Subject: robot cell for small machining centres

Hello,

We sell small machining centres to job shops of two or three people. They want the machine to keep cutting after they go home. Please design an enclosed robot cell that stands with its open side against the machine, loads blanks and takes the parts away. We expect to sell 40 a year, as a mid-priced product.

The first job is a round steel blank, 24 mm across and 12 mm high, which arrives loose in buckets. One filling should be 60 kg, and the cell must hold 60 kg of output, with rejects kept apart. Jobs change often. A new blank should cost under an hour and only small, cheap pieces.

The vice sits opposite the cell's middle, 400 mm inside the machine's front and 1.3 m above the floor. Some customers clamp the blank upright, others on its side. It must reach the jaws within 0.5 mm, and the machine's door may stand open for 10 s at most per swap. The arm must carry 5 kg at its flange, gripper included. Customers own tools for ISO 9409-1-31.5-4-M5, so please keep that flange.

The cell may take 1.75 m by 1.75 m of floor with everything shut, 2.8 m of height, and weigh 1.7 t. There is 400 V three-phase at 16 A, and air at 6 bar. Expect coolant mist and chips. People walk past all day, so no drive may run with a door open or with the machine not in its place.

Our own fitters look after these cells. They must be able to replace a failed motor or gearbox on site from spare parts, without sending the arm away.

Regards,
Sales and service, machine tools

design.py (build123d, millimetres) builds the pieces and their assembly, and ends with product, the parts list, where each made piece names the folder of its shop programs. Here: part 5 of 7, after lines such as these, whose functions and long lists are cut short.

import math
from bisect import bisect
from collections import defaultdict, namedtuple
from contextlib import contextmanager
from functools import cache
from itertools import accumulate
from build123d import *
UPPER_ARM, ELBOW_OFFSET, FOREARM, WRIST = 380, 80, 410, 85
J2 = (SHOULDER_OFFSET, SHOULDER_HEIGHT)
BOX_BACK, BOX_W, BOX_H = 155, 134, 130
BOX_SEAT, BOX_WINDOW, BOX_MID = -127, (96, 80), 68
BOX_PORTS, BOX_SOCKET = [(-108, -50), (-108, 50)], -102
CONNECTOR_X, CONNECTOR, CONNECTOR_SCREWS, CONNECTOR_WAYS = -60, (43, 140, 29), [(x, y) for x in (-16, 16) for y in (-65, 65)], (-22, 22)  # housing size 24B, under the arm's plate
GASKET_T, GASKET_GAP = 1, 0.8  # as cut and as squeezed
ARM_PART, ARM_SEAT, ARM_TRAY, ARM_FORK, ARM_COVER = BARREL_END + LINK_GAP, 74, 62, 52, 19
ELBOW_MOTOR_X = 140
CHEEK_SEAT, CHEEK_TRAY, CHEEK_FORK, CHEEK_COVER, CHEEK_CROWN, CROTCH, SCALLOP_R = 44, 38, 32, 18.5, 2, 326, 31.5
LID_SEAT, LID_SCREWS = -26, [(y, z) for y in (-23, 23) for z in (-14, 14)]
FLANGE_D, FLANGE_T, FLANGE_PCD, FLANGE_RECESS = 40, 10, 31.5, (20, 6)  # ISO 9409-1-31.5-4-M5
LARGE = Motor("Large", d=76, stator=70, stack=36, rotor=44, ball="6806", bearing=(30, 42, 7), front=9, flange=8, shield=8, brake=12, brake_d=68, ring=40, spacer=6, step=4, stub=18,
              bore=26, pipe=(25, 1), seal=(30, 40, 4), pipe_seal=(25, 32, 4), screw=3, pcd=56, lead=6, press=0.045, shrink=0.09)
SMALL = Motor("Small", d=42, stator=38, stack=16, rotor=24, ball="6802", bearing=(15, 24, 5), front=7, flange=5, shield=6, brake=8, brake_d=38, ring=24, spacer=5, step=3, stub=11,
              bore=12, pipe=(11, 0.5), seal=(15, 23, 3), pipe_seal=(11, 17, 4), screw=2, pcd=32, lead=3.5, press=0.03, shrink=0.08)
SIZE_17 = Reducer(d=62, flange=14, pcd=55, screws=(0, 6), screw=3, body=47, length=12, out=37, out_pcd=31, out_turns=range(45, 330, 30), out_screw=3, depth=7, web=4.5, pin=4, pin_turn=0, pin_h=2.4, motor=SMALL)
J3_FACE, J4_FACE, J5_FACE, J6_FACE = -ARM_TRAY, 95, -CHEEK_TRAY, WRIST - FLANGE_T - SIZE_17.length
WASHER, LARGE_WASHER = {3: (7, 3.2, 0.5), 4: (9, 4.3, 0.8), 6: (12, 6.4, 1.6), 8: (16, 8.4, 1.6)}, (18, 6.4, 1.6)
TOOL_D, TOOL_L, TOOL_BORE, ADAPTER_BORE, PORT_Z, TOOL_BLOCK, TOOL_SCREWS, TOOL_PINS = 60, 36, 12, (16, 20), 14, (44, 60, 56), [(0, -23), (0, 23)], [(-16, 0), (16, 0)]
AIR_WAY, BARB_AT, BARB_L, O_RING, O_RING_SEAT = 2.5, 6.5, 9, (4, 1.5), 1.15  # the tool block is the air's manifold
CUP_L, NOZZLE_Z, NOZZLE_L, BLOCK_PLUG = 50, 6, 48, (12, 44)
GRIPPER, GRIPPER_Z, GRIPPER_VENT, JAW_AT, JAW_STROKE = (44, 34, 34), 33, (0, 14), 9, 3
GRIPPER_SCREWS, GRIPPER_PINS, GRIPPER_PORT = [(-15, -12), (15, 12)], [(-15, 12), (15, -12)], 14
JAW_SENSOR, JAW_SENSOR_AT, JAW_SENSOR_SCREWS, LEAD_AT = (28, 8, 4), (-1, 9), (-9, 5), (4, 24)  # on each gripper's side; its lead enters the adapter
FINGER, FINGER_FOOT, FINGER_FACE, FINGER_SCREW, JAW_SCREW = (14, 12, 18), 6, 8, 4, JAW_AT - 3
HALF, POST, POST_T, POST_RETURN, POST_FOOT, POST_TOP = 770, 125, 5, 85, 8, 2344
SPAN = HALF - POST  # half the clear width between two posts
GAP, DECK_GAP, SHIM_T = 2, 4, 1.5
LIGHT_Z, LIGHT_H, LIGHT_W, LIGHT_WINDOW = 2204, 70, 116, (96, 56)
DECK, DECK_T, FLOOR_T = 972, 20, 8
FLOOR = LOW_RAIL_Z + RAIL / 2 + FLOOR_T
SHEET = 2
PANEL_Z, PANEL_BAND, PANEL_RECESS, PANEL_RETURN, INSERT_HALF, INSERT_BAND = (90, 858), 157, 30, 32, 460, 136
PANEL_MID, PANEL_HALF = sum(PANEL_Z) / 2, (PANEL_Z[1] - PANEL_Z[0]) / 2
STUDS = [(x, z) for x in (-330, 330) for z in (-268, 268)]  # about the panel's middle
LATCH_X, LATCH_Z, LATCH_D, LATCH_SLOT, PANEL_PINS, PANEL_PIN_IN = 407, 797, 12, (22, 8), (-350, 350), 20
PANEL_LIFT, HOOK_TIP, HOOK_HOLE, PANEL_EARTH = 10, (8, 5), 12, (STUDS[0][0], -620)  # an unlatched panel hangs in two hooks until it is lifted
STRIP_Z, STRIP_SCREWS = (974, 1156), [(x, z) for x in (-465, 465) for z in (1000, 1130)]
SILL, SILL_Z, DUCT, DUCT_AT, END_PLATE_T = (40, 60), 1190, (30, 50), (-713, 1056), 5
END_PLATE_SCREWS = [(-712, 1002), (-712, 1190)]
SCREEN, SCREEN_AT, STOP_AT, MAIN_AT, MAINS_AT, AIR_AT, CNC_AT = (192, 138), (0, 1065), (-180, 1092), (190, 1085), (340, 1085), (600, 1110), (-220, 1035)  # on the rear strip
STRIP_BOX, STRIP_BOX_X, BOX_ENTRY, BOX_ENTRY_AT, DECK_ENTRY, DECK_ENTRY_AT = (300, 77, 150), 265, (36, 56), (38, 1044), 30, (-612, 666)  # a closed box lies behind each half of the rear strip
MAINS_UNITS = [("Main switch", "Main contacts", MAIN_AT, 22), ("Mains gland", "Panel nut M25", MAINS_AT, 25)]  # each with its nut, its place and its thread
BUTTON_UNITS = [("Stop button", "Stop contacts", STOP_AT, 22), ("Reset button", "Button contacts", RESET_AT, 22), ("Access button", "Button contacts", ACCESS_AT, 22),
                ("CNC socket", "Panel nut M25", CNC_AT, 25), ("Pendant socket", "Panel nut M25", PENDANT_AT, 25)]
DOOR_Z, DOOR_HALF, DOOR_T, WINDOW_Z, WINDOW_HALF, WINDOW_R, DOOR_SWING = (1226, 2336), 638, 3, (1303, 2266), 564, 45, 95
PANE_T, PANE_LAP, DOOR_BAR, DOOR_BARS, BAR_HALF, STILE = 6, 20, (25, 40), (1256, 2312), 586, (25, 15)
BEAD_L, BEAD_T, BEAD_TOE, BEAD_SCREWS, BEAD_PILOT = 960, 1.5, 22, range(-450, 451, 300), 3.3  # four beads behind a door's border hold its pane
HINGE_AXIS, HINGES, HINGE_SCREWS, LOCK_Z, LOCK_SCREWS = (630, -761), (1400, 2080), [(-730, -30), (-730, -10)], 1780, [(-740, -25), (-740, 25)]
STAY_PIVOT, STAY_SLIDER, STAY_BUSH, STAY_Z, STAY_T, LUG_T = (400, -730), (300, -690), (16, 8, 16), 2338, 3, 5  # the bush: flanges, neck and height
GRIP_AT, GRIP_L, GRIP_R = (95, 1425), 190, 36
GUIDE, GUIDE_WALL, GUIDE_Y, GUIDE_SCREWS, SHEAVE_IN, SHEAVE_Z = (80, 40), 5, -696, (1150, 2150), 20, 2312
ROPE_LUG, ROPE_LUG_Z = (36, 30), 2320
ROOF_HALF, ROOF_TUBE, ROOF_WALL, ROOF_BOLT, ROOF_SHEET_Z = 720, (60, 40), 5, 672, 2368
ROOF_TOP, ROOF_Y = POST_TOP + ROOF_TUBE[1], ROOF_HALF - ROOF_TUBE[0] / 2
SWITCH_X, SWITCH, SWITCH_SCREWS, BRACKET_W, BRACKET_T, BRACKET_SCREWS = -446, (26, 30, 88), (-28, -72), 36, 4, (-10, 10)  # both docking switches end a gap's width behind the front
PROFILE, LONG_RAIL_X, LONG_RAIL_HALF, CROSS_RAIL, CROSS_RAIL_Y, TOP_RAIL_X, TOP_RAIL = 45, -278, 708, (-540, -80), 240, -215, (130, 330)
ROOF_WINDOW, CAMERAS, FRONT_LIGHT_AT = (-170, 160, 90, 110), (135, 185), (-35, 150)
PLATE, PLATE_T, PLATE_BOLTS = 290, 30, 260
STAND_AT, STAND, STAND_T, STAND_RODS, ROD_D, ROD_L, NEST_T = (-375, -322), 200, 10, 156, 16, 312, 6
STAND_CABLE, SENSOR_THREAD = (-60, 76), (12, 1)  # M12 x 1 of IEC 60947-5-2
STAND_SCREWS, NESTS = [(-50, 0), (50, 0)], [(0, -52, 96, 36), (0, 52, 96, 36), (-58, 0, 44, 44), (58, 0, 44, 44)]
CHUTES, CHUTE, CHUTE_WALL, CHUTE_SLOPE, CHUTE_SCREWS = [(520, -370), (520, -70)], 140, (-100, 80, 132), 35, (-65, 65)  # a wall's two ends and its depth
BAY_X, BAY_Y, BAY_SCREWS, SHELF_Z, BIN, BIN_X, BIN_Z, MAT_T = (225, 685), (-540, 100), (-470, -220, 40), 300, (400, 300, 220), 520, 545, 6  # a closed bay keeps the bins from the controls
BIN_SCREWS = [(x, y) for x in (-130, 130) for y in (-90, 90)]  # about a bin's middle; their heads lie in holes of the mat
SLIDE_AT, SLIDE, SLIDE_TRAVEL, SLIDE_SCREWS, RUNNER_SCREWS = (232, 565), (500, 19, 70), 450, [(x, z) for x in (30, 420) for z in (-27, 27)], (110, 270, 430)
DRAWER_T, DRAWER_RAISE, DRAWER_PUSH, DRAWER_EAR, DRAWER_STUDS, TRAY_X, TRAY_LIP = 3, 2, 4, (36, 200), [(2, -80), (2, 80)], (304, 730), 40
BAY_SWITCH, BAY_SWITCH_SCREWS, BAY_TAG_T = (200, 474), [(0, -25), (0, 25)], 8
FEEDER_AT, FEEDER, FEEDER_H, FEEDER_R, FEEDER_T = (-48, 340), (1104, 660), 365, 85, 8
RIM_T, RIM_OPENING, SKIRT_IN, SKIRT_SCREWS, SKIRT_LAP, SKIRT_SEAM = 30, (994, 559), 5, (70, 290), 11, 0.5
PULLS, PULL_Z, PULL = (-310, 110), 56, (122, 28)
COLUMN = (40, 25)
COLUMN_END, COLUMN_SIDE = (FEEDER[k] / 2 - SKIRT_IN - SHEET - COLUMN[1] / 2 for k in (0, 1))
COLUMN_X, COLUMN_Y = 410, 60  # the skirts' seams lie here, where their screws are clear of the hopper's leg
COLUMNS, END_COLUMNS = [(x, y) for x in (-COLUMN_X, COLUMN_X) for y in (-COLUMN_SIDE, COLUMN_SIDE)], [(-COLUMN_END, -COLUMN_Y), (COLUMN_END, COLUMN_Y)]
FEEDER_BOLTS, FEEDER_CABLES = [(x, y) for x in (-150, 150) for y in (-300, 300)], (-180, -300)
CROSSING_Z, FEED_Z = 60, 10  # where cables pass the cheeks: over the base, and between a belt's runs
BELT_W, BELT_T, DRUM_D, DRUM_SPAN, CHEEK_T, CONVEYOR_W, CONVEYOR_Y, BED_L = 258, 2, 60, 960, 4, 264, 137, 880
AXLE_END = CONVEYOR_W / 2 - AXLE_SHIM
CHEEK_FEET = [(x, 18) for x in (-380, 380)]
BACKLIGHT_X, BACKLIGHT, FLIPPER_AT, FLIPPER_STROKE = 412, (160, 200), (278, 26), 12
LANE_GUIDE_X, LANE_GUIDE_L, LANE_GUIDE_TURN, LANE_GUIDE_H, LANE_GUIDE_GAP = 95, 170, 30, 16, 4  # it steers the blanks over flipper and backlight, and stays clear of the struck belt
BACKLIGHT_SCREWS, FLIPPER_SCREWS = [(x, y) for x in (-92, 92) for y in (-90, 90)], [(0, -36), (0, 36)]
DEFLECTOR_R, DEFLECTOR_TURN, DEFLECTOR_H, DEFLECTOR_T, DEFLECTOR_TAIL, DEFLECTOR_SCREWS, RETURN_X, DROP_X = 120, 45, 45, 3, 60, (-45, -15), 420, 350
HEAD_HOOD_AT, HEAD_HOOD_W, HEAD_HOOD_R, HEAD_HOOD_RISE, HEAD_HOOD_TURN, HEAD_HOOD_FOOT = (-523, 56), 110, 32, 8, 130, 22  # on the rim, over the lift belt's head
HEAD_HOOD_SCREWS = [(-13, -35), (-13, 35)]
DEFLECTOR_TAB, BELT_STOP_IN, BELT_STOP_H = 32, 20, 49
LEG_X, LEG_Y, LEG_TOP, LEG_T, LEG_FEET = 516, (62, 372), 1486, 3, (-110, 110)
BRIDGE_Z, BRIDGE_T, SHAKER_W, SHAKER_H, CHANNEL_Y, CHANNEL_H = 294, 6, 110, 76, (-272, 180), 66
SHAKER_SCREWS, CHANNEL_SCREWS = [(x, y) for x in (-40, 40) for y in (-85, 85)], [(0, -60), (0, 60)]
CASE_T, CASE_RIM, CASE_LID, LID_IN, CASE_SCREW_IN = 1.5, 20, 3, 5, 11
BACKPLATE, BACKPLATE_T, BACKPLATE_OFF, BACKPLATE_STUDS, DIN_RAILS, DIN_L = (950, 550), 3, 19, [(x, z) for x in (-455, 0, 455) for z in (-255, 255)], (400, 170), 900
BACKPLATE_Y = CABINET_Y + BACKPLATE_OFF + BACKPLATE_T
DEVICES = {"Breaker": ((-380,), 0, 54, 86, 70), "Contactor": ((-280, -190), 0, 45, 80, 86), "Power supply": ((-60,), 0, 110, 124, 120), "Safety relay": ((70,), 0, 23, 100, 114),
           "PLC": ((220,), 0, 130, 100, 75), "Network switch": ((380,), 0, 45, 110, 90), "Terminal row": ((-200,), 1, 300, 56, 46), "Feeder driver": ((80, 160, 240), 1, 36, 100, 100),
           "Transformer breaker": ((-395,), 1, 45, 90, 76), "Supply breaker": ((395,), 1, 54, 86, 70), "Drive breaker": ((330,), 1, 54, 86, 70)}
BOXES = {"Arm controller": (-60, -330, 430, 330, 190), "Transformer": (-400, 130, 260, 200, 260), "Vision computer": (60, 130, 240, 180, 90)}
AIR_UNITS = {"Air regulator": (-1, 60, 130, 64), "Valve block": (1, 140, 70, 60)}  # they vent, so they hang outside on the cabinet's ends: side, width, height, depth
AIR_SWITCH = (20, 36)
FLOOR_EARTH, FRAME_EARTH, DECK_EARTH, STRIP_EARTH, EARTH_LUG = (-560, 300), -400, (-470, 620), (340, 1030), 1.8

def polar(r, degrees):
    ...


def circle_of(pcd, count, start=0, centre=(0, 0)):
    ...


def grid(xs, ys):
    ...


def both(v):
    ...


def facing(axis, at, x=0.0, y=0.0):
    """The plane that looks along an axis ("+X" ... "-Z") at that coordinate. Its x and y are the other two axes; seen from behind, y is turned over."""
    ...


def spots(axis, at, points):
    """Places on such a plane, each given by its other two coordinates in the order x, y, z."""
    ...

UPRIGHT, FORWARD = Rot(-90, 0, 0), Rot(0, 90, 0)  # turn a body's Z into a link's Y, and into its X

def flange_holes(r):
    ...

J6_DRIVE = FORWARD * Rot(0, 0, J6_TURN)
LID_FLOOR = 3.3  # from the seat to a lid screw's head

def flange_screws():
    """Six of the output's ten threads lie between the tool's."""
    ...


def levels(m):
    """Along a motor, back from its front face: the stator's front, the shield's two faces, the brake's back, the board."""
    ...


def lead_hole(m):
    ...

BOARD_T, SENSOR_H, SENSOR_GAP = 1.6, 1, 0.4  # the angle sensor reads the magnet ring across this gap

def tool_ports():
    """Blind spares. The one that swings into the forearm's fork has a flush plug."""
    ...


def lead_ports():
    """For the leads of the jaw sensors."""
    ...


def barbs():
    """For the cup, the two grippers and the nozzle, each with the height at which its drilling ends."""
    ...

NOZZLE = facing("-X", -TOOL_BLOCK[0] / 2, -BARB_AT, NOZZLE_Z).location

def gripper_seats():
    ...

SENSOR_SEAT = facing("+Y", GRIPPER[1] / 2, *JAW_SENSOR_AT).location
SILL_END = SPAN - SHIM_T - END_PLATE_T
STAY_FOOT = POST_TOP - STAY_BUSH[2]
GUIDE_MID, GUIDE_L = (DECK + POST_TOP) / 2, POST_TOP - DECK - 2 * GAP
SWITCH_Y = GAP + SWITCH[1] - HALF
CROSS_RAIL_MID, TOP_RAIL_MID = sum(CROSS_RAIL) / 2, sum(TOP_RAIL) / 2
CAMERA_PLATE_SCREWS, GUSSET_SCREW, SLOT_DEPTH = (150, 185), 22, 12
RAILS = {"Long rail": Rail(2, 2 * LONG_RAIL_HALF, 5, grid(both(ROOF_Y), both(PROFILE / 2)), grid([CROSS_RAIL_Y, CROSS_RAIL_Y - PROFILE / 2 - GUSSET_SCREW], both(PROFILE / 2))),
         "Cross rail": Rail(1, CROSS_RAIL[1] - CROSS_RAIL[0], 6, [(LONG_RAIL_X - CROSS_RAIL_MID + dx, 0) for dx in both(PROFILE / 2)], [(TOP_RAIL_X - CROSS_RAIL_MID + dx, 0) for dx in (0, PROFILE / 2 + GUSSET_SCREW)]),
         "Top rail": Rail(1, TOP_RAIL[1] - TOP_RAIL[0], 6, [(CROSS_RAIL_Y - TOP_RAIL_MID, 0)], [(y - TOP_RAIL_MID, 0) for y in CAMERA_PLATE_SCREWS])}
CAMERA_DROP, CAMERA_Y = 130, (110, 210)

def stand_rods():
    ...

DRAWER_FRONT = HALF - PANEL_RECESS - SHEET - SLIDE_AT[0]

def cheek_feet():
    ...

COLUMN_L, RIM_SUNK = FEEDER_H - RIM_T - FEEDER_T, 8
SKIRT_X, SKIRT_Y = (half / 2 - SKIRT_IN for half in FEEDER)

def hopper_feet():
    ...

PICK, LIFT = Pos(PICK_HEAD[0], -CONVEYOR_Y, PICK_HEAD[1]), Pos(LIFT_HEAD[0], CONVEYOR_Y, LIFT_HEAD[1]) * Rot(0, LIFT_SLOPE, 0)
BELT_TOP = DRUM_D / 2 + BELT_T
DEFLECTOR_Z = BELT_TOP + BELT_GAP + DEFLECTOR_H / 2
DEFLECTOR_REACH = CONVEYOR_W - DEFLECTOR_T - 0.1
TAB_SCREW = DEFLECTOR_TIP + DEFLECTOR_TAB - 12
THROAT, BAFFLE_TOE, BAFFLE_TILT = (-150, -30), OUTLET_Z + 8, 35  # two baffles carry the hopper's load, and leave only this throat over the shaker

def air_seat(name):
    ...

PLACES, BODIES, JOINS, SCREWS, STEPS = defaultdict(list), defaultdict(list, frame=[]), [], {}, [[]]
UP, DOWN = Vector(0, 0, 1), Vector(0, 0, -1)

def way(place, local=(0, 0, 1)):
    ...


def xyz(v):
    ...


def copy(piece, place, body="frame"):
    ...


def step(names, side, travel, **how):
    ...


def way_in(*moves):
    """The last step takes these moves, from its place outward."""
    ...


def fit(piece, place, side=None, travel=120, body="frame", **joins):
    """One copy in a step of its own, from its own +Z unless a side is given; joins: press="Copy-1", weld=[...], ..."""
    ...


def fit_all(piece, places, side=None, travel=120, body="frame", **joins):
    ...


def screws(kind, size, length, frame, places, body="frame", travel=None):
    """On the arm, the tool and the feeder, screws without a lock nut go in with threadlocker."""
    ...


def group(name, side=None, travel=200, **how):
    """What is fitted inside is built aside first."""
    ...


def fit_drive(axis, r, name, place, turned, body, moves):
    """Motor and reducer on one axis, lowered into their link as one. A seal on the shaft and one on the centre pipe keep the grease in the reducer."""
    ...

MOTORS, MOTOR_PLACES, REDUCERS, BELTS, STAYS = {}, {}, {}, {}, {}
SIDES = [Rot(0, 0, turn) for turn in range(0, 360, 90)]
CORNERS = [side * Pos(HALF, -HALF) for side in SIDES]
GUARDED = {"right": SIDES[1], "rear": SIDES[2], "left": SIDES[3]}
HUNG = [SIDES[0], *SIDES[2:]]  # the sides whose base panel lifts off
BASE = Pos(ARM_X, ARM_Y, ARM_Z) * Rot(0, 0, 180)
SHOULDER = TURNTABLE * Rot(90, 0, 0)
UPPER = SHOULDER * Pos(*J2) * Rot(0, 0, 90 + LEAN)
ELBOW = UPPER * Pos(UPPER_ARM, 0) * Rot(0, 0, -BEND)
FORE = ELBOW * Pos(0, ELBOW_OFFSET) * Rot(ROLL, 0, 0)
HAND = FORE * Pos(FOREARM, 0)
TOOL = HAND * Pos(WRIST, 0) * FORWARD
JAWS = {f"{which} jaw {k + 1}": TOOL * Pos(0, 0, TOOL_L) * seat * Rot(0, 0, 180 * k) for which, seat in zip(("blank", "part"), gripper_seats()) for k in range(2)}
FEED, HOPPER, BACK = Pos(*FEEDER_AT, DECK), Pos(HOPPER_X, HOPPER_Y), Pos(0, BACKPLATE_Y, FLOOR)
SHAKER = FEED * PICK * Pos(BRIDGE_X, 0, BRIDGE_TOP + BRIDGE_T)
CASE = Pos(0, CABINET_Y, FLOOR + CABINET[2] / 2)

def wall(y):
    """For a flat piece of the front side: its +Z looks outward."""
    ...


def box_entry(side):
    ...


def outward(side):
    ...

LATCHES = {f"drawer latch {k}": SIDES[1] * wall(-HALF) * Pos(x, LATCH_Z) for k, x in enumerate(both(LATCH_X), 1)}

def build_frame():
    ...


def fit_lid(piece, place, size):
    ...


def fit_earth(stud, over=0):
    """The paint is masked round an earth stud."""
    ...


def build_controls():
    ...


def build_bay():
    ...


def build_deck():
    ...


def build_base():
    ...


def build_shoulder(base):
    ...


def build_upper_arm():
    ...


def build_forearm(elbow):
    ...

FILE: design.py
def build_hand():
    drive, flange, front = HAND * Pos(J6_FACE, 0) * J6_DRIVE, TOOL * Pos(0, 0, -FLANGE_T), TOOL * Pos(0, 0, TOOL_L)
    fit_drive("J6", SIZE_17, "Fast size 17", drive, HAND * Pos(J6_FACE, 0) * FORWARD, "wrist", "flange")
    fit("Wrist cap", drive, body="wrist")
    screws("Cap", 3, 30, drive, spots("+Z", 5, flange_holes(SIZE_17)), "wrist")
    lid = HAND * facing("-X", LID_SEAT).location
    fit("Lid gasket", lid, travel=20, body="wrist")
    fit("Wrist lid", HAND, body="wrist")
    way_in(way(lid) * 4, way(HAND, (0, 150, 0)))
    screws("Button", 3, 8, HAND, spots("-X", LID_SEAT - LID_FLOOR, LID_SCREWS), "wrist")  # the wrist is turned aside for the driver
    way_in(way(lid) * 13, way(HAND, (0, 150, 0)))
    face = fit("Tool flange", flange, body="flange")
    screws("Cap", 3, 12, flange, spots("+Z", 6, flange_screws()), "flange")
    fit("Pin 5x10", TOOL * Pos(FLANGE_PCD / 2, 0, -5.5), body="flange", press=face)
    adapter = fit("Tool adapter", TOOL, body="flange")
    screws("Cap", 5, 16, TOOL, spots("+Z", 9, circle_of(FLANGE_PCD, 4, 45)), "flange")
    fit_all("Air fitting", [TOOL * p for p in tool_ports()[:2]], travel=30, body="flange")
    fit_all("Small lead sleeve", [TOOL * p * Pos(0, 0, -SMALL.shield - 1) for p in lead_ports()], travel=30, body="flange", press=adapter)
    fit_all("Pin 4x10", [front * Pos(*p, -5.5) for p in TOOL_PINS], travel=30, body="flange", press=adapter)
    with group("tool block", way(front)):  # the tubes are drawn out of the adapter by their slack, and pushed on the barbs
        fit("Tool block", front, body="flange")
        fit_all("Barb", [front * p for p in spots("-Z", 0, [point for point, _ in barbs()])], travel=20, body="flange")
    screws("Cap", 5, 20, front, spots("+Z", 10, TOOL_SCREWS), "flange")
    fit("Suction cup", front * Pos(0, 0, TOOL_BLOCK[2]), body="flange")
    fit("Nozzle", front * NOZZLE, travel=30, body="flange")
    for which, seat in zip(("blank", "part"), gripper_seats()):
        name, jaws = f"{which.capitalize()} gripper", [f"{which} jaw {k}" for k in (1, 2)]
        fit("O-ring", front * seat * Pos(GRIPPER_PORT, 0, O_RING[1] / 2 - O_RING_SEAT), travel=20, body="flange")
        case, *slides = step([copy(name, front * seat, "flange"), *(copy(f"{name} jaw", JAWS[jaw], jaw) for jaw in jaws)], way(front * seat), 40)
        screws("Cap", 4, 16, front * seat, spots("+Z", 10, GRIPPER_SCREWS), "flange")
        fit("Silencer", front * seat * facing("-Y", -GRIPPER[1] / 2, *GRIPPER_VENT).location, travel=20, body="flange")
        fit("Jaw sensor", sensor := front * seat * SENSOR_SEAT, travel=20, body="flange")
        screws("Button", 3, 8, sensor, spots("+Z", JAW_SENSOR[2], grid(JAW_SENSOR_SCREWS, [0])), "flange")
        for jaw, slide in zip(jaws, slides):
            MOTORS[jaw] = [case, slide]
            fit("Finger", JAWS[jaw] * Pos(JAW_AT - 7, 0, GRIPPER[2] + 4), body=jaw)
            screws("Cap", 4, 12, JAWS[jaw], [Pos(JAW_SCREW, 0, GRIPPER[2] + 4 + FINGER_FOOT)], jaw)
    fit_all("Port plug", [TOOL * tool_ports()[2], front * facing("-Y", -TOOL_BLOCK[1] / 2, *BLOCK_PLUG).location], travel=20, body="flange")


def build_stand():
    foot = Pos(*STAND_AT, DECK)
    top = foot * Pos(0, 0, STAND_T + ROD_L)
    with group("stand", UP, 60):
        plinth = fit("Stand foot", foot)
        fit("Cable bush 10", foot * Pos(*STAND_CABLE, 2), press=plinth)
        fit_all("Stand rod", [foot * Pos(*p, STAND_T) for p in stand_rods()])
        screws("Countersunk", 6, 20, foot, spots("-Z", 0, stand_rods()))
    screws("Countersunk", 6, 25, foot, spots("+Z", STAND_T, STAND_SCREWS))
    fit("Stand top", top, travel=60)
    fit("Nest plate", top * Pos(0, 0, STAND_T), travel=60)
    screws("Countersunk", 6, 25, top, spots("+Z", STAND_T + NEST_T, stand_rods()))
    fit("Part sensor", top * Pos(0, 0, STAND_T), DOWN, 40)


def build_conveyor(name, conveyor, deflector):
    frame, lane = FEED * conveyor, FEED * Pos(0, conveyor.position.Y)
    bed_top = frame * Pos(0, 0, DRUM_D / 2)
    bed = fit(f"{name} bed", bed_top * Pos(0, 0, -CHEEK_T))
    cheeks = [fit(f"{name} {which} cheek", lane, Vector(0, side, 0), weld=bed) for which, side in (("front", -1), ("rear", 1))]
    for upright, side in zip(cheeks, (-1, 1)):
        fit("Cable bush 30", lane * facing("-Y" if side > 0 else "+Y", side * (CONVEYOR_W / 2 + CHEEK_T), FEEDER_CABLES[0], CROSSING_Z).location, Vector(0, side, 0), 30, press=upright)
    fit("Belt stop", frame * Plane.YZ.offset(BELT_STOP_IN if conveyor is PICK else DRUM_SPAN - BELT_STOP_IN).location, way(frame), weld=cheeks)
    if conveyor is PICK:
        fit("Bridge", SHAKER * Pos(0, 0, -BRIDGE_T), weld=cheeks)
        fit_all("Cable bush 10", [frame * p for p in spots("+Y", -CONVEYOR_W / 2 - CHEEK_T, grid((FLIPPER_AT[0], BACKLIGHT_X), [FEED_Z]))], Vector(0, -1, 0), 30, press=cheeks[0])
        fit("Lane guide", frame * Pos(LANE_GUIDE_X, CONVEYOR_W / 2, BELT_TOP + LANE_GUIDE_GAP), weld=cheeks[1])
        light, flipper = (bed_top * Pos(*at, -CHEEK_T) for at in ((BACKLIGHT_X, 0), FLIPPER_AT))
        fit("Backlight pane", light, glue=step([copy("Backlight", light)], None, 0, path=[[0, 0, -30], [900, 0, 0]]))
        screws("Countersunk", 4, 10, light, spots("+Z", CHEEK_T, BACKLIGHT_SCREWS))
        MOTORS["flipper"] = step([copy("Flipper", flipper), copy("Flipper striker", flipper, "flipper")], DOWN, 330)
        screws("Countersunk", 4, 10, flipper, spots("+Z", CHEEK_T, FLIPPER_SCREWS))
    shells = []
    for piece, x, side in (("Drum motor", 0, (0, 0, -1)), ("Idler", DRUM_SPAN, (1, 0, 0))):
        axle, turns = frame * Pos(x, 0) * Rot(90, 0, 0), f"{name.lower()} {'idler' if x else 'drum'}"
        MOTORS[turns] = step([copy(f"{piece} axle", axle), copy(f"{piece} shell", axle, turns)], way(frame, side), 100)
        fit_all("Axle shim", [axle * Pos(0, 0, z) for z in (-CONVEYOR_W / 2, AXLE_END)], way(frame, side), 100)
        screws("Button", 8, 16, axle, spots("+Z", CONVEYOR_W / 2 + CHEEK_T, [(0, 0)]) + spots("-Z", -CONVEYOR_W / 2 - CHEEK_T, [(0, 0)]))
        shells.append(MOTORS[turns][1])
    BELTS[name.lower()] = *shells, *step([copy("Conveyor belt" if conveyor is PICK else "Lift belt", frame * Rot(90, 0, 0))], None, 0, in_place="wound")  # drawn in, and closed by its lace
    fit("Deflector", frame * deflector)
    screws("Button", 4, 8, frame * deflector, spots("+Y", DEFLECTOR_T, grid(DEFLECTOR_SCREWS, [0])) + spots("-Y", DEFLECTOR_REACH, [(TAB_SCREW, 0)]))


def build_feeder():
    ends = [Pos(x, y) * Rot(0, 0, math.copysign(90, x)) for x, y in END_COLUMNS]
    with group("feeder", UP, 1500):
        base = fit("Feeder base", FEED)
        fit("Cable bush 30", FEED * Pos(*FEEDER_CABLES, 0.5), press=base)
        with group("pick conveyor", UP, 400):
            build_conveyor("Pick", PICK, Pos(RETURN_X, -CONVEYOR_W / 2, DEFLECTOR_Z))
        with group("lift conveyor", outward(SIDES[2]), 400):
            build_conveyor("Lift", LIFT, Pos(DROP_X, CONVEYOR_W / 2, DEFLECTOR_Z) * Rot(0, 0, 180))
        screws("Countersunk", 6, 20, FEED, spots("-Z", 0, feet := [(x, y) for x, _ in CHEEK_FEET for y in cheek_feet()]))
        fit_all("Lock nut M6", [FEED * Pos(*p, FEEDER_T + CHEEK_T) for p in feet], travel=20)
        fit_all("Column", [FEED * Pos(0, 0, FEEDER_T) * p for p in ends + [Pos(x, y) * Rot(0, 0, 180 * (y > 0)) for x, y in COLUMNS]], travel=400)
        screws("Countersunk", 6, 20, FEED, spots("-Z", 0, COLUMNS + END_COLUMNS))
    screws("Cap", 8, 25, FEED, spots("+Z", FEEDER_T, FEEDER_BOLTS))
    fit("Rim", FEED * Pos(0, 0, FEEDER_H - RIM_T), travel=200)
    fit_all("Large washer M6", [FEED * Pos(*p, FEEDER_H - RIM_SUNK - LARGE_WASHER[2]) for p in COLUMNS + END_COLUMNS], travel=30)
    screws("Cap", 6, 35, FEED, spots("+Z", FEEDER_H - RIM_SUNK, COLUMNS + END_COLUMNS))
    fit("Head hood", hood := FEED * Pos(*HEAD_HOOD_AT, FEEDER_H))
    screws("Button", 4, 12, hood, spots("+Z", SHEET, HEAD_HOOD_SCREWS))
    MOTORS["channel"] = step([copy("Shaker", SHAKER), copy("Shaker table", SHAKER, "channel")], UP, 200)
    screws("Cap", 6, 16, SHAKER, spots("+Z", 8, SHAKER_SCREWS))
    tray = SHAKER * Pos(0, CONVEYOR_Y, SHAKER_H)
    with group("channel", UP):
        fit("Channel end", tray * wall(CHANNEL_Y[0]), body="channel", weld=fit("Channel", tray, body="channel"))
    screws("Button", 5, 10, SHAKER, spots("+Z", SHAKER_H + SHEET, CHANNEL_SCREWS), "channel")
    leg = Pos(LEG_X, sum(LEG_Y) / 2)
    with group("hopper", UP, 1400):
        walls = fit_all("Hopper side", [HOPPER * side for side in SIDES[::2]])
        for piece, side, y in (("Baffle", SIDES[0], THROAT[1]), ("Relief baffle", SIDES[2], -THROAT[0])):
            fit(piece, HOPPER * side * Pos(0, y, BAFFLE_TOE) * Rot(BAFFLE_TILT, 0, 0), UP, 500, weld=walls)
        plates = [fit("Hopper end", HOPPER * side, outward(side), weld=walls) for side in SIDES[::2]]
        fit("Hood", HOPPER, weld=plates)
        fit("Hopper leg", leg, outward(SIDES[1]), weld=walls[0])
    screws("Button", 6, 16, FEED, spots("+Z", FEEDER_H + SHEET, hopper_feet()))
    screws("Cap", 8, 20, leg, spots("+Z", DECK + LEG_T, grid([25], LEG_FEET)))
    # The skirts go on last, as they come off for service: round the hopper, and past the rim's edge.
    for k, (side, moves) in enumerate(zip(SIDES[::2], ([(-8, -40, 0), (0, 0, 400)], [(8, 16, 0), (62, 0, 0), (0, 0, 200), (0, 14, 0), (0, 0, 200)]))):
        with group(f"skirt {k + 1}", path=[list(move) for move in moves]):
            fit_all("Pull", [FEED * side * wall(-SKIRT_Y) * Pos(x, PULL_Z) for x in PULLS], travel=40, snap=fit("Skirt", FEED * side))
    for side, moves in zip(SIDES[::2], ([(4, -400, 0)], [(-8, 8, 0), (0, 0, 400)])):
        fit("Skirt corner", FEED * side)
        way_in(*moves)
    seams = ends + [side * Pos(COLUMN_X, -COLUMN_SIDE) for side in SIDES[::2]]
    screws("Button", 4, 10, FEED, [seam * p for seam in seams for p in spots("-Y", -COLUMN[1] / 2 - SHEET, grid(both(SKIRT_LAP), SKIRT_SCREWS))])


def build_roof():
    for piece, side in (("Left guide", -1), ("Right guide", 1)):
        guide = Plane((side * (SPAN - GUIDE[0] / 2), GUIDE_Y, GUIDE_MID), x_dir=(0, 0, 1), z_dir=(0, -1, 0)).location
        lug = guide * Pos(ROPE_LUG_Z - GUIDE_MID, side * (GUIDE[0] + ROPE_LUG[0]) / 2, 3)
        with group(piece.lower(), way(guide), 120):
            fit("Rope lug", lug, weld=fit(piece, guide))
        screws("Button", 5, 8, lug, [Pos(0, 0, LUG_T)])
        screws("Cap", 5, 12, Pos(), spots("-X" if side > 0 else "+X", side * (SPAN - GUIDE_WALL), grid([GUIDE_Y], GUIDE_SCREWS)), travel=100)
        fit("Sheave", sheave := guide * Pos(SHEAVE_Z - GUIDE_MID, side * (GUIDE[0] / 2 - SHEAVE_IN), GUIDE[1] / 2))
        screws("Button", 5, 30, sheave, [Pos(0, 0, 24)])
    with group("roof", UP):
        tubes = [side * Pos(0, -ROOF_Y, POST_TOP + ROOF_TUBE[1] / 2) for side in SIDES]
        beams = fit_all("Roof beam", tubes[::2])
        fit("Roof sheet", Pos(0, 0, ROOF_SHEET_Z), weld=beams + fit_all("Roof side", tubes[1::2], weld=beams))
        fit("Front light", light := Pos(*FRONT_LIGHT_AT, ROOF_SHEET_Z + 3))
        screws("Cap", 4, 14, light, spots("+Z", 4, grid([0], both(72))))
        fit_all("Lock nut M4", [light * p for p in spots("-Z", -3, grid([0], both(72)))], travel=60)
    screws("Cap", 8, 16, Pos(), [side * Pos(ROOF_BOLT, -ROOF_Y, POST_TOP + ROOF_WALL) for side in SIDES])
    fit("Switch bracket", switch := Pos(SWITCH_X, 0, POST_TOP), DOWN)
    screws("Cap", 5, 10, switch, spots("-Z", -BRACKET_T, grid(BRACKET_SCREWS, [-ROOF_Y])))
    fit("Access switch", switch, outward(SIDES[0]))
    screws("Cap", 4, 20, switch, spots("-Y", SWITCH_Y - 14, grid([0], SWITCH_SCREWS)))
    fit("Cable bush 10", facing("+X", SPAN, LOCK_SCREWS[0][0], LOCK_Z).location, travel=30, press="Post-1")
    fit("Dock switch", switch := Pos(SPAN, 0, LOCK_Z), outward(SIDES[0]))
    screws("Cap", 4, 20, switch, spots("-X", -14, LOCK_SCREWS))
    long, cross, top = (Pos(x, y, ROOF_TOP + PROFILE * (k + 0.5)) * Rot(0, 0, turn) for k, (x, y, turn) in enumerate(((LONG_RAIL_X, 0, 90), (CROSS_RAIL_MID, CROSS_RAIL_Y, 0), (TOP_RAIL_X, TOP_RAIL_MID, 90))))
    gussets = {"Cross rail": [long * Pos(CROSS_RAIL_Y - PROFILE / 2, y, PROFILE / 2) * Rot(0, 0, 180) for y in both(PROFILE / 2)], "Top rail": [cross * Pos(TOP_RAIL_X - CROSS_RAIL_MID + PROFILE / 2, 0, PROFILE / 2)]}
    for (piece, sizes), place in zip(RAILS.items(), (long, cross, top)):
        rail, half = fit(piece, place), sizes.length / 2
        screws("Cap", sizes.screw, 40 if place is long else 70, place, spots("+Z", PROFILE / 2 - SLOT_DEPTH, sizes.screws))
        fit_all("Wide end cap" if place is long else "End cap", [place * p for p in spots("+X", half, [(0, 0)]) + spots("-X", -half, [(0, 0)])], travel=30, press=rail)
        if piece in gussets:
            fit_all("Gusset", gussets[piece])
            screws("Button", 6, 40, Pos(), [g * Pos(GUSSET_SCREW, 0, 6) for g in gussets[piece]])
    hanger = Pos(TOP_RAIL_X, 0, ROOF_TOP + 3 * PROFILE)
    with group("cameras", UP):
        fit("Camera plate", hanger)
        fit_all("Camera", [hanger * Pos(PROFILE / 2 + 9, y, -CAMERA_DROP) for y in CAMERAS], Vector(1, 0, 0))
        screws("Cap", 3, 8, hanger, spots("-X", PROFILE / 2 + 5, grid(CAMERAS, (-CAMERA_DROP + 14, -CAMERA_DROP + 34))))
    screws("Button", 6, 40, hanger, spots("+Z", 4, grid([0], CAMERA_PLATE_SCREWS)))
    for k, corner in enumerate(CORNERS):
        fit("Status light", corner * Pos(0, 0, LIGHT_Z), way(corner, (*polar(1, -45), 0)), glue=f"Post-{k + 1}")


def build_sill(name, side):
    with group(f"{name} sill", outward(side)):
        bars = [fit("Sill", side * Pos(0, SILL[0] / 2 - HALF, SILL_Z))]
        if name != "rear":  # there the two boxes take its place
            bars.append(fit("Side rail", side * Pos(0, *DUCT_AT)))
        for x in (-SILL_END - END_PLATE_T, SILL_END):
            fit("End plate", side * Plane.YZ.offset(x).location, way(side, (math.copysign(1, x), 0, 0)), weld=bars)
        fit_all("Strip tab", [side * wall(SHEET + END_PLATE_T - HALF) * Pos(x, 0) for x, _ in STRIP_SCREWS[::2]], weld=bars[0])
    fit_all("Sill shim", [side * Plane.YZ.offset(x).location for x in (-SPAN, SPAN - SHIM_T)], outward(side), 80)
    screws("Cap", 5, 12, side, spots("-X", SILL_END, END_PLATE_SCREWS) + spots("+X", -SILL_END, END_PLATE_SCREWS), travel=60)


def build_guard(name, side):
    out, face, door = outward(side), side * wall(-HALF), f"{name} door"
    if name == "rear":
        with group("control strip", out):
            strip = fit("Control strip", side * wall(SHEET - HALF))
            fit("Weld stud", earth := side * wall(SHEET - HALF) * Pos(*STRIP_EARTH) * Rot(180, 0, 0), travel=30, weld=strip)
            fit("Touch screen", face * Pos(*SCREEN_AT), snap=strip)
            fit("Air inlet", face * Pos(*AIR_AT), travel=30)
            fit("Panel nut M16", face * Pos(*AIR_AT, -SHEET) * Rot(180, 0, 0), travel=30)
            for which, end, units in (("Mains", 1, MAINS_UNITS), ("Button", -1, BUTTON_UNITS)):
                box = side * Pos(end * STRIP_BOX_X, SHEET - HALF, sum(STRIP_Z) / 2)
                fit(f"{which} entry", box_entry(end), travel=30, press=fit(f"{which} box", box, -out))
                for piece, nut, at, _ in units:
                    fit(piece, face * Pos(*at), travel=30)
                    fit(nut, face * Pos(*at, -SHEET - CASE_T) * Rot(180, 0, 0), travel=90)
                if end > 0:
                    fit_earth(earth, CASE_T)
                fit_lid("Box lid", box, STRIP_BOX)
    else:
        fit("Side strip", side * wall(SHEET - HALF))
    screws("Button", 5, 8, face, spots("+Z", 0, STRIP_SCREWS))
    fit("Door switch", side * Pos(-SPAN, 0, LOCK_Z), out)
    screws("Cap", 4, 20, side * Pos(-SPAN, 0, LOCK_Z), spots("+X", 14, LOCK_SCREWS))
    hinges = [side * Pos(*HINGE_AXIS, z) for z in HINGES]
    with group(door, out):
        frame = fit("Door frame", side * wall(DOOR_T - HALF), body=door)
        bars = fit_all("Door bar", [side * Pos(0, DOOR_T + DOOR_BAR[0] / 2 - HALF, z) * Rot(0, turn, 0) for z, turn in zip(DOOR_BARS, (0, 180))], -out, body=door, weld=frame)
        fit("Stay lug", side * Pos(*STAY_PIVOT, STAY_FOOT - LUG_T), -out, body=door, weld=bars[1])
        fit_all("Door stile", [side * Pos(x, DOOR_T + STILE[0] / 2 - HALF, sum(DOOR_BARS) / 2) * FORWARD for x in both(BAR_HALF + STILE[1] / 2)], -out, body=door, weld=frame)
        for hinge in hinges:
            JOINS.append([step([copy("Hinge leaf", hinge, door), copy("Hinge body", hinge)], -out, 60)[0], frame, "weld"])
        fit("Door target", side * Pos(-SPAN, 0, LOCK_Z), -out, body=door, glue=frame)
        pane = fit("Grip pane" if name == "left" else "Pane", side * wall(DOOR_T + PANE_T - HALF), -out, body=door, glue=frame)  # on foam tape, which lets it grow in the heat and isn't drawn
        middle, clear = side * Pos(0, DOOR_T + STILE[0] - HALF, sum(DOOR_BARS) / 2), (DOOR_BARS[1] - DOOR_BARS[0] - DOOR_BAR[1]) / 2
        beads = [middle * Rot(0, 90 * k, 0) * Pos(0, 0, -(clear, BAR_HALF)[k % 2]) for k in range(4)]
        fit_all("Glazing bead", beads, -out, body=door)
        fit_all("Bead screw", [bead * p for bead in beads for p in spots("+Y", BEAD_T, grid(BEAD_SCREWS, [-STILE[1] / 2]))], travel=25, body=door)
        if name == "left":
            grip = fit("Grip", pull := side * Pos(GRIP_AT[0], DOOR_T + PANE_T - HALF, GRIP_AT[1]), -out, body=door, glue=pane)
            for x in (-GRIP_L / 2, GRIP_L / 2 - PANE_T):
                fit("Grip end", pull * Plane.YZ.offset(x).location, way(side, (math.copysign(1, x), 0, 0)), 20, door, glue=[grip, pane])
    screws("Cap", 5, 12, side, spots("-X", SPAN - 6, [(y, z + dz) for z in HINGES for y, dz in HINGE_SCREWS]))
    pivot, slider = (side * Pos(*at, STAY_FOOT) for at in (STAY_PIVOT, STAY_SLIDER))
    arm = Plane((side * Pos(*STAY_PIVOT, STAY_Z)).position, x_dir=slider.position - pivot.position, z_dir=UP).location
    STAYS[name] = arm, *step([copy("Stay arm", arm, f"{name} stay"), copy("Stay bush", slider), copy("Stay bush", pivot, door)], -out, 100)[:2]
    way_in(-out * 250, DOWN * 150)
    screws("Button", 5, 20, pivot, [Pos(0, 0, STAY_BUSH[2])], door)
    screws("Button", 5, 20, slider, spots("-Z", 0, [(0, 0)]))
    way_in(DOWN * 150, -out * 250)


def fit_panel(side, top, raised=0, body="frame"):
    """Welds one base panel and screws its insert in; gives its first end and the insert."""
    out, panel = outward(side), side * Pos(0, -HALF, PANEL_MID + raised)
    ends = fit_all("Panel end", [panel * Pos(x, 0) for x in (GAP - SPAN, INSERT_HALF)], body=body)
    bands = fit("Bottom band", panel * Rot(0, 180, 0), out, body=body, weld=ends), fit(top, panel, out, body=body, weld=ends)
    for band, studs in zip(bands, (STUDS[::2], STUDS[1::2])):
        fit_all("Weld stud", [panel * p for p in spots("+Y", SHEET, studs)], travel=30, body=body, weld=band)
    insert = fit("Vent insert", panel, -out, body=body)
    fit_all("Nut M5", [panel * p for p in spots("+Y", 2 * SHEET, STUDS)], travel=30, body=body)
    return ends[0], insert

def build_drawer():
    side, out = SIDES[1], outward(SIDES[1])
    slides = [Pos(SLIDE_AT[0], y, SLIDE_AT[1]) * Rot(turn, 0, 0) for y, turn in zip(BAY_Y, (0, 180))]
    with group("drawer", out, 600):
        end, insert = fit_panel(side, "Drawer band", DRAWER_RAISE, "drawer")
        fit("Bay tag", facing("-X", HALF - PANEL_RECESS - SHEET, *BAY_SWITCH).location, body="drawer", glue=insert)
        for name, latch in LATCHES.items():
            step([copy("Latch barrel", latch, "drawer"), copy("Latch stud", latch, name)], out, 70)
            fit("Panel nut M22", latch * Pos(0, 0, -SHEET) * Rot(180, 0, 0), travel=60, body="drawer")
        for slide, host in zip(slides, (end, insert)):
            fit_all("Weld stud", [slide * p for p in spots("-X", DRAWER_FRONT, DRAWER_STUDS)], travel=30, body="drawer", weld=host)
        with group("drawer frame", -out):
            tray = fit("Drawer tray", Pos(0, sum(BAY_Y) / 2, BIN_Z), body="drawer")
            for slide in slides:
                fit("Drawer side", slide, way(slide, (0, -1, 0)), body="drawer", weld=tray)
        for slide in slides:
            fit_all("Nut M5", [slide * p for p in spots("-X", DRAWER_FRONT - DRAWER_T, DRAWER_STUDS)], travel=30, body="drawer")
            step([copy("Slide rail", slide), copy("Slide runner", slide, "drawer")], -out, 520)
            screws("Button", 5, 8, slide, spots("+Y", SLIDE[1] + DRAWER_T, grid(RUNNER_SCREWS, [0])), "drawer")
        for _, y in CHUTES:
            at = Pos(BIN_X, y, BIN_Z)
            box = fit("Bin", at, travel=300, body="drawer")
            fit_all("Large washer M6", [at * p for p in spots("+Z", 3, BIN_SCREWS)], travel=20, body="drawer")
            screws("Button", 6, 16, at, spots("+Z", 3 + LARGE_WASHER[2], BIN_SCREWS), "drawer")
            fit_all("Lock nut M6", [at * p for p in spots("-Z", -DRAWER_T, BIN_SCREWS)], travel=20, body="drawer")
            fit("Bin mat", at * Pos(0, 0, 3), travel=300, body="drawer", rests=box)
    for slide in slides:
        screws("Button", 5, 10, slide, spots("-Y", -SHEET, SLIDE_SCREWS))


def build_panel(k, side):
    out = outward(side)
    screws("Cap", 4, 6, side, spots("+Z", PANEL_Z[0], grid(PANEL_PINS, [PANEL_PIN_IN - HALF])))  # the panel stands over their heads
    with group(f"panel {k + 1}", path=[[0, 0, PANEL_LIFT], xyz(out * 200)]):
        fit_panel(side, "Top band")
    for x in both(LATCH_X):
        latch = side * wall(-HALF) * Pos(x, LATCH_Z)
        step([copy("Latch", latch)], out, 70, turn={"at": xyz(latch.position), "axis": xyz(out), "angle": 90})


def build_cell():
    build_frame()
    build_controls()
    build_bay()
    build_deck()
    build_feeder()
    build_stand()
    build_shoulder(build_base())
    build_forearm(build_upper_arm())
    build_hand()
    for name, side in GUARDED.items():
        build_sill(name, side)
    build_roof()
    for name, side in GUARDED.items():
        build_guard(name, side)
    build_drawer()
    for k, side in enumerate(HUNG):
        build_panel(k, side)


def copies(piece, shape):
    return [place * shape for place in PLACES[piece]]


# ---------------------------------------------------------------- cables and air tubes, all
def via(body, place, *points):
    """Corners of a cable's way, each with the body that carries it."""
    return [(body, (place * Pos(*p)).position) for p in points]


def fixed(*points):
    return via("frame", Pos(), *points)


def legs(corners):
    return [(b - a).normalized() for (_, a), (_, b) in zip(corners, corners[1:])]


def beside(corners, offset):
    """The way of one cable of a bundle, which starts this far beside the bundle's middle."""
    ways, shifted = legs(corners), []
    for (body, point), before, after in zip(corners, ways[:1] + ways, ways + ways[-1:]):
        mitre = offset - before * (offset.dot(before + after) / before.dot(before + after))
        shifted.append((body, point + mitre))
        offset = mitre - after * mitre.dot(after)
    return shifted


def cable(d, corners, finish="black rubber"):
    """Straight runs, with a bend of three diameters at each corner."""
    ways, r = legs(corners), 3.05 * d
    points = [(*corners[0], ways[0])]
    for (body, p), before, after in zip(corners[1:], ways, ways[1:]):
        half = math.radians(before.get_angle(after)) / 2
        reach, sag = r * math.tan(half), r / math.cos(half) - r
        if half > 0.5:
            points += [(body, p - before * reach, before), (body, p + (after - before).normalized() * sag, (before + after).normalized()), (body, p + after * reach, after)]
        elif half > 0.01:
            points += [(body, p - before * reach, before), (body, p + after * reach, after)]
    return {"d": d, "finish": finish, "through": [[body, xyz(p), xyz(heading)] for body, p, heading in [*points, (*corners[-1], ways[-1])]]}


def arm_cables():
    """One loose bundle from the base connector to the tool; a motor's cores leave it for the plugs on that motor's board.
    Nothing grips it in a joint: it is tied only to three saddles, and has a loop or a bow of slack on either side of each."""
    tray, cheek, tool, (x, y) = ARM_SEAT + 1, CHEEK_SEAT + 7.5, TOOL * Pos(0, 0, TOOL_L), (CONNECTOR_X, CONNECTOR_WAYS[0])
    stages = [via("frame", BASE, (x, y, -PLATE_T - 14), (x, y, 22), (-8, -50, 22), (50, -44, 22), (64, 14, 14), (0, 0, 36)),
              via("shoulder", SHOULDER, (0, 217, 0), (58, 241, -70), (73, 278, -89)),
              via("shoulder", SHOULDER, (*J2, -91)) + via("upper arm", UPPER, (0, 0, tray), (60, 14, tray), (ELBOW_MOTOR_X - 22, 0, tray)),
              via("upper arm", UPPER, (200, 0, tray), (270, -26, tray), (330, 0, tray), (UPPER_ARM, 0, tray)) + via("elbow", ELBOW, (0, 0, 12), (-46, 26, 12)),
              via("elbow", ELBOW, (-46, ELBOW_OFFSET + 4, 0), (10, ELBOW_OFFSET, 0)) + via("forearm", FORE, (190, 0, 0)),
              via("forearm", FORE, (225, 18, 0), (262, 0, 12), (296, 0, 26), (312, 0, cheek), (345, 0, cheek), (375, 13, cheek))]
    middle = [corner for stage in stages for corner in stage]
    upto = lambda count, dx, dy: beside(middle, way(BASE, (dx, dy, 0)))[:sum(map(len, stages[:count]))]
    liner = lambda lane: via("forearm", FORE, (FOREARM + lane[0] + 4, lane[1], cheek)) + via("wrist", HAND, (*lane, 19))
    pipe = lambda dx, dy: via("wrist", HAND, (-12, dx, dy)) + via("flange", TOOL, (-dy, dx, 4))
    cables = []
    for axis, d, count, offset, back in (("J2", 6, 2, (7.2, -0.6), 22), ("J3", 6, 3, (-7.3, 0.2), 40), ("J4", 5, 4, (4.4, 7), 30), ("J5", 5, 5, (-2.6, -3.6), 22), ("J6", 5, 6, (2.6, -3.6), 18.4)):
        m, place, body = MOTOR_PLACES[axis]
        plug = (*lead_hole(m)[0], levels(m).board - BOARD_T)
        wrist = liner((-5.5, -5)) + via("wrist", HAND, (-16, -7, 8.5)) if axis == "J6" else []
        cables.append(cable(d, upto(count, *offset) + wrist + via(body, place, (*plug[:2], plug[2] - back), plug)))
    for (point, _), d, lane, (dx, dy) in zip(barbs(), (3, 3, 3, 4), ((-4, 2.8), (-7.2, 4.2), (-4, -0.6), (-8, 0)), ((0, 2.6), (2.6, 0.6), (-2.6, 0.6), (0, -1.9))):
        cables.append(cable(d, upto(6, dx, dy + 2.3) + liner(lane) + pipe(dx, dy) + via("flange", tool, (*point, -BARB_L - 6), (*point, -3)), "blue plastic"))
    for port, seat, lane, dx in zip(lead_ports(), gripper_seats(), ((-5.6, 7), (-3.2, 6.4)), (3, -3)):
        end = [(JAW_SENSOR[0] / 2 + out, 0, JAW_SENSOR[2] / 2) for out in (16, 0)]
        cables.append(cable(2, upto(6, dx, -0.1) + liner(lane) + pipe(dx, -2.4) + via("flange", TOOL * port, (0, 0, 2 - TOOL_D / 2), (0, 0, 9)) + via("flange", tool * seat * SENSOR_SEAT, *end)))
    for m, place, body in MOTOR_PLACES.values():
        z, lead = levels(m), lead_hole(m)[0]
        wire = 2 if m is LARGE else 1
        cables += [cable(wire, via(body, place, (*p, z.board), (*p, z.stator - m.stack)), "red plastic") for p in circle_of(1.2 * wire, 3, 0, lead)]
        cables += [cable(1, via(body, place, (-m.pcd / 2, y, z.board), (-m.pcd / 2, y, z.brake)), "yellow plastic") for y in both(1.85)]
    start = lambda dx, dy, z: [(CONNECTOR_X + dx, CONNECTOR_WAYS[1] + dy, level) for level in (-PLATE_T - 14, z)]
    lead = lead_hole(LARGE)[0]
    cables.append(cable(6, via("frame", BASE, *start(6, 0, 48), (*lead, 48)) + via("frame", MOTOR_PLACES["J1"][1], (*lead, levels(LARGE).board - BOARD_T))))
    cables.append(cable(3, via("frame", BASE, *start(-4, -8, BOX_MID), (BOX_SEAT - GASKET_GAP + 18, CONNECTOR_WAYS[1] - 8, BOX_MID))))
    return cables + [cable(3, via("frame", BASE, *start(-4, 4, 92), (BOX_SOCKET, 0, 92), (BOX_SOCKET, 0, BOX_H)))]


TRAY_Z, DUCT_Z, LANE = 810, 635, 7  # cables cross at these heights under the deck and inside the cabinet, and lie this far apart; their ducts and ties are left out


# Supply: 400 V three-phase, 16 A, from the inlet through the main switch, out of the mains box and down through a grommet in the deck to the breaker; air at 6 bar from its inlet through the regulator to the valve block.
# 400 V: breaker, transformer breaker (set to 4.5 A), transformer. 200 V 9 A: transformer, drive breaker (8 A), two contactors in series, the arm controller's drive input, trunk, base connector.
# 24 V 30 A (19 A drawn): breaker, supply breaker (3 A), power supply, two single cores of 6 mm2, fused terminal row; from there the arm controller's logic, PLC, safety relay, switch, computer, safety switches and both fans.
# Its switched part passes the fourth pole of both contactors, and feeds the three feeder drivers, the flipper's output and the air's dump valve. A stop leaves the controller and the encoders awake.
# Earth: from the inlet to a stud on the control strip, which bonds the mains box, and on to the earth bar, which bonds backplate and cabinet. From there a lead each runs to a stud on the welded frame,
# to screws in deck and floor plate, to the transformer's case and the star point of its 200 V winding, and in the trunk to the arm. Each panel that lifts off has a lead to the floor plate.
# Each motor has a braided sleeve of loose ETFE cores from the base connector to the plugs on its board: phases and earth, the 24 V brake, and the encoder's 5 V, battery and two RS-422 pairs in a screen.
# J1 to J3 (4 A, 10 A peak): four cores of 0.5 mm2 and nine of 0.08 mm2 in 6 mm. J4 to J6 (1 A, 2.5 A peak): four of 0.14 mm2 and nine of 0.08 mm2 in 5 mm.
# The power plug's fourth pin takes the earth to a pad under one of the board's screws, and so to the motor's housing.
# From each board three wires go to the stator and two to the brake. The arm controller drives all six and their brakes. Each board counts its motor's turns, on the base's battery when the power is off.
# Drum motors (2 A) and channel actuator (4.2 A): one feeder driver each. PLC outputs: flipper, backlight, front light, status lights, valves, and the three door locks.
# PLC inputs: stand sensor, access button (the arm halts, then the locks let go), pressure switch and vacuum switch. Each jaw sensor has a 2 mm three-core lead through the arm to the controller's inputs.
# The arm enters the machine only with 5 bar or more, one gripper on its blank and the other open; it sets a blank down only after the other's jaws have stopped on the finished part.
# Stop button, three door switches, both docking switches (access and dock), the bay switch and the pendant's stop: two channels into the safety relay, which opens both contactors and the controller's
# safe torque off; the reset button closes it again. So the drives run only while the machine stands against the open front.
# The controller's safe zone counts the braking distance, and slows the arm so that it stops short of the panes and of the J1 stop. The CNC's handshake, its door's two contacts and its stop come by their own socket, and the pendant by its.
# Cameras and touch screen take data and power from the network switch. Four tubes run from the valve block through the arm to the tool block's barbs: 3 mm to both grippers and the cup, 4 mm to the nozzle.
def terminal(name, k=0, dx=0, level=TRAY_Z):
    """From the top of a device on the backplate up to where the cables cross; those that leave the cabinet pass the gland plate."""
    xs, rail, _, h, _ = DEVICES[name]
    top, y = FLOOR + DIN_RAILS[rail] + h / 2, BACKPLATE_Y + (22 if level == TRAY_Z else 12)
    climb = [(xs[k] + dx, y, top + 35), (xs[k] + dx, y + 130, top + 35)] * rail
    return fixed((xs[k] + dx, y, top), *climb, (xs[k] + dx, y + 130 * rail, level))


def lid(name, dx=0, dy=0):
    x, y, _, _, h = BOXES[name]
    return fixed((x + dx, y + dy, FLOOR + h), (x + dx, y + dy, TRAY_Z))


def air(name, dx=None):
    """From the top of an air unit, or from the switch on its face."""
    _, _, h, d = AIR_UNITS[name]
    start = via("frame", CASE * air_seat(name), *[(0, 0, d + AIR_SWITCH[1] + out) for out in (0, 20)]) if dx is None else [("frame", (CASE * air_seat(name) * Pos(dx, 0, d / 2)).position + UP * h / 2)]
    return start + fixed((start[-1][1].X, start[-1][1].Y, TRAY_Z))


def riser(k, z, lane=0.0, out=160):
    """Up the inside of a post, in and out by its open diagonal; the way to the first post goes round the bins' bay."""
    shift, detour = lane * LANE / math.sqrt(2), [(-620, 160, TRAY_Z)] * (k == 0)
    return via("frame", CORNERS[k], *detour, *[(shift - depth, shift + depth, level) for depth, level in ((160, TRAY_Z), (55, TRAY_Z), (55, z), (out, z))])


def strip(*points):
    """Behind the rear strip: (x, z, depth)."""
    return via("frame", SIDES[2], *[(x, depth - HALF, z) for x, z, depth in points])
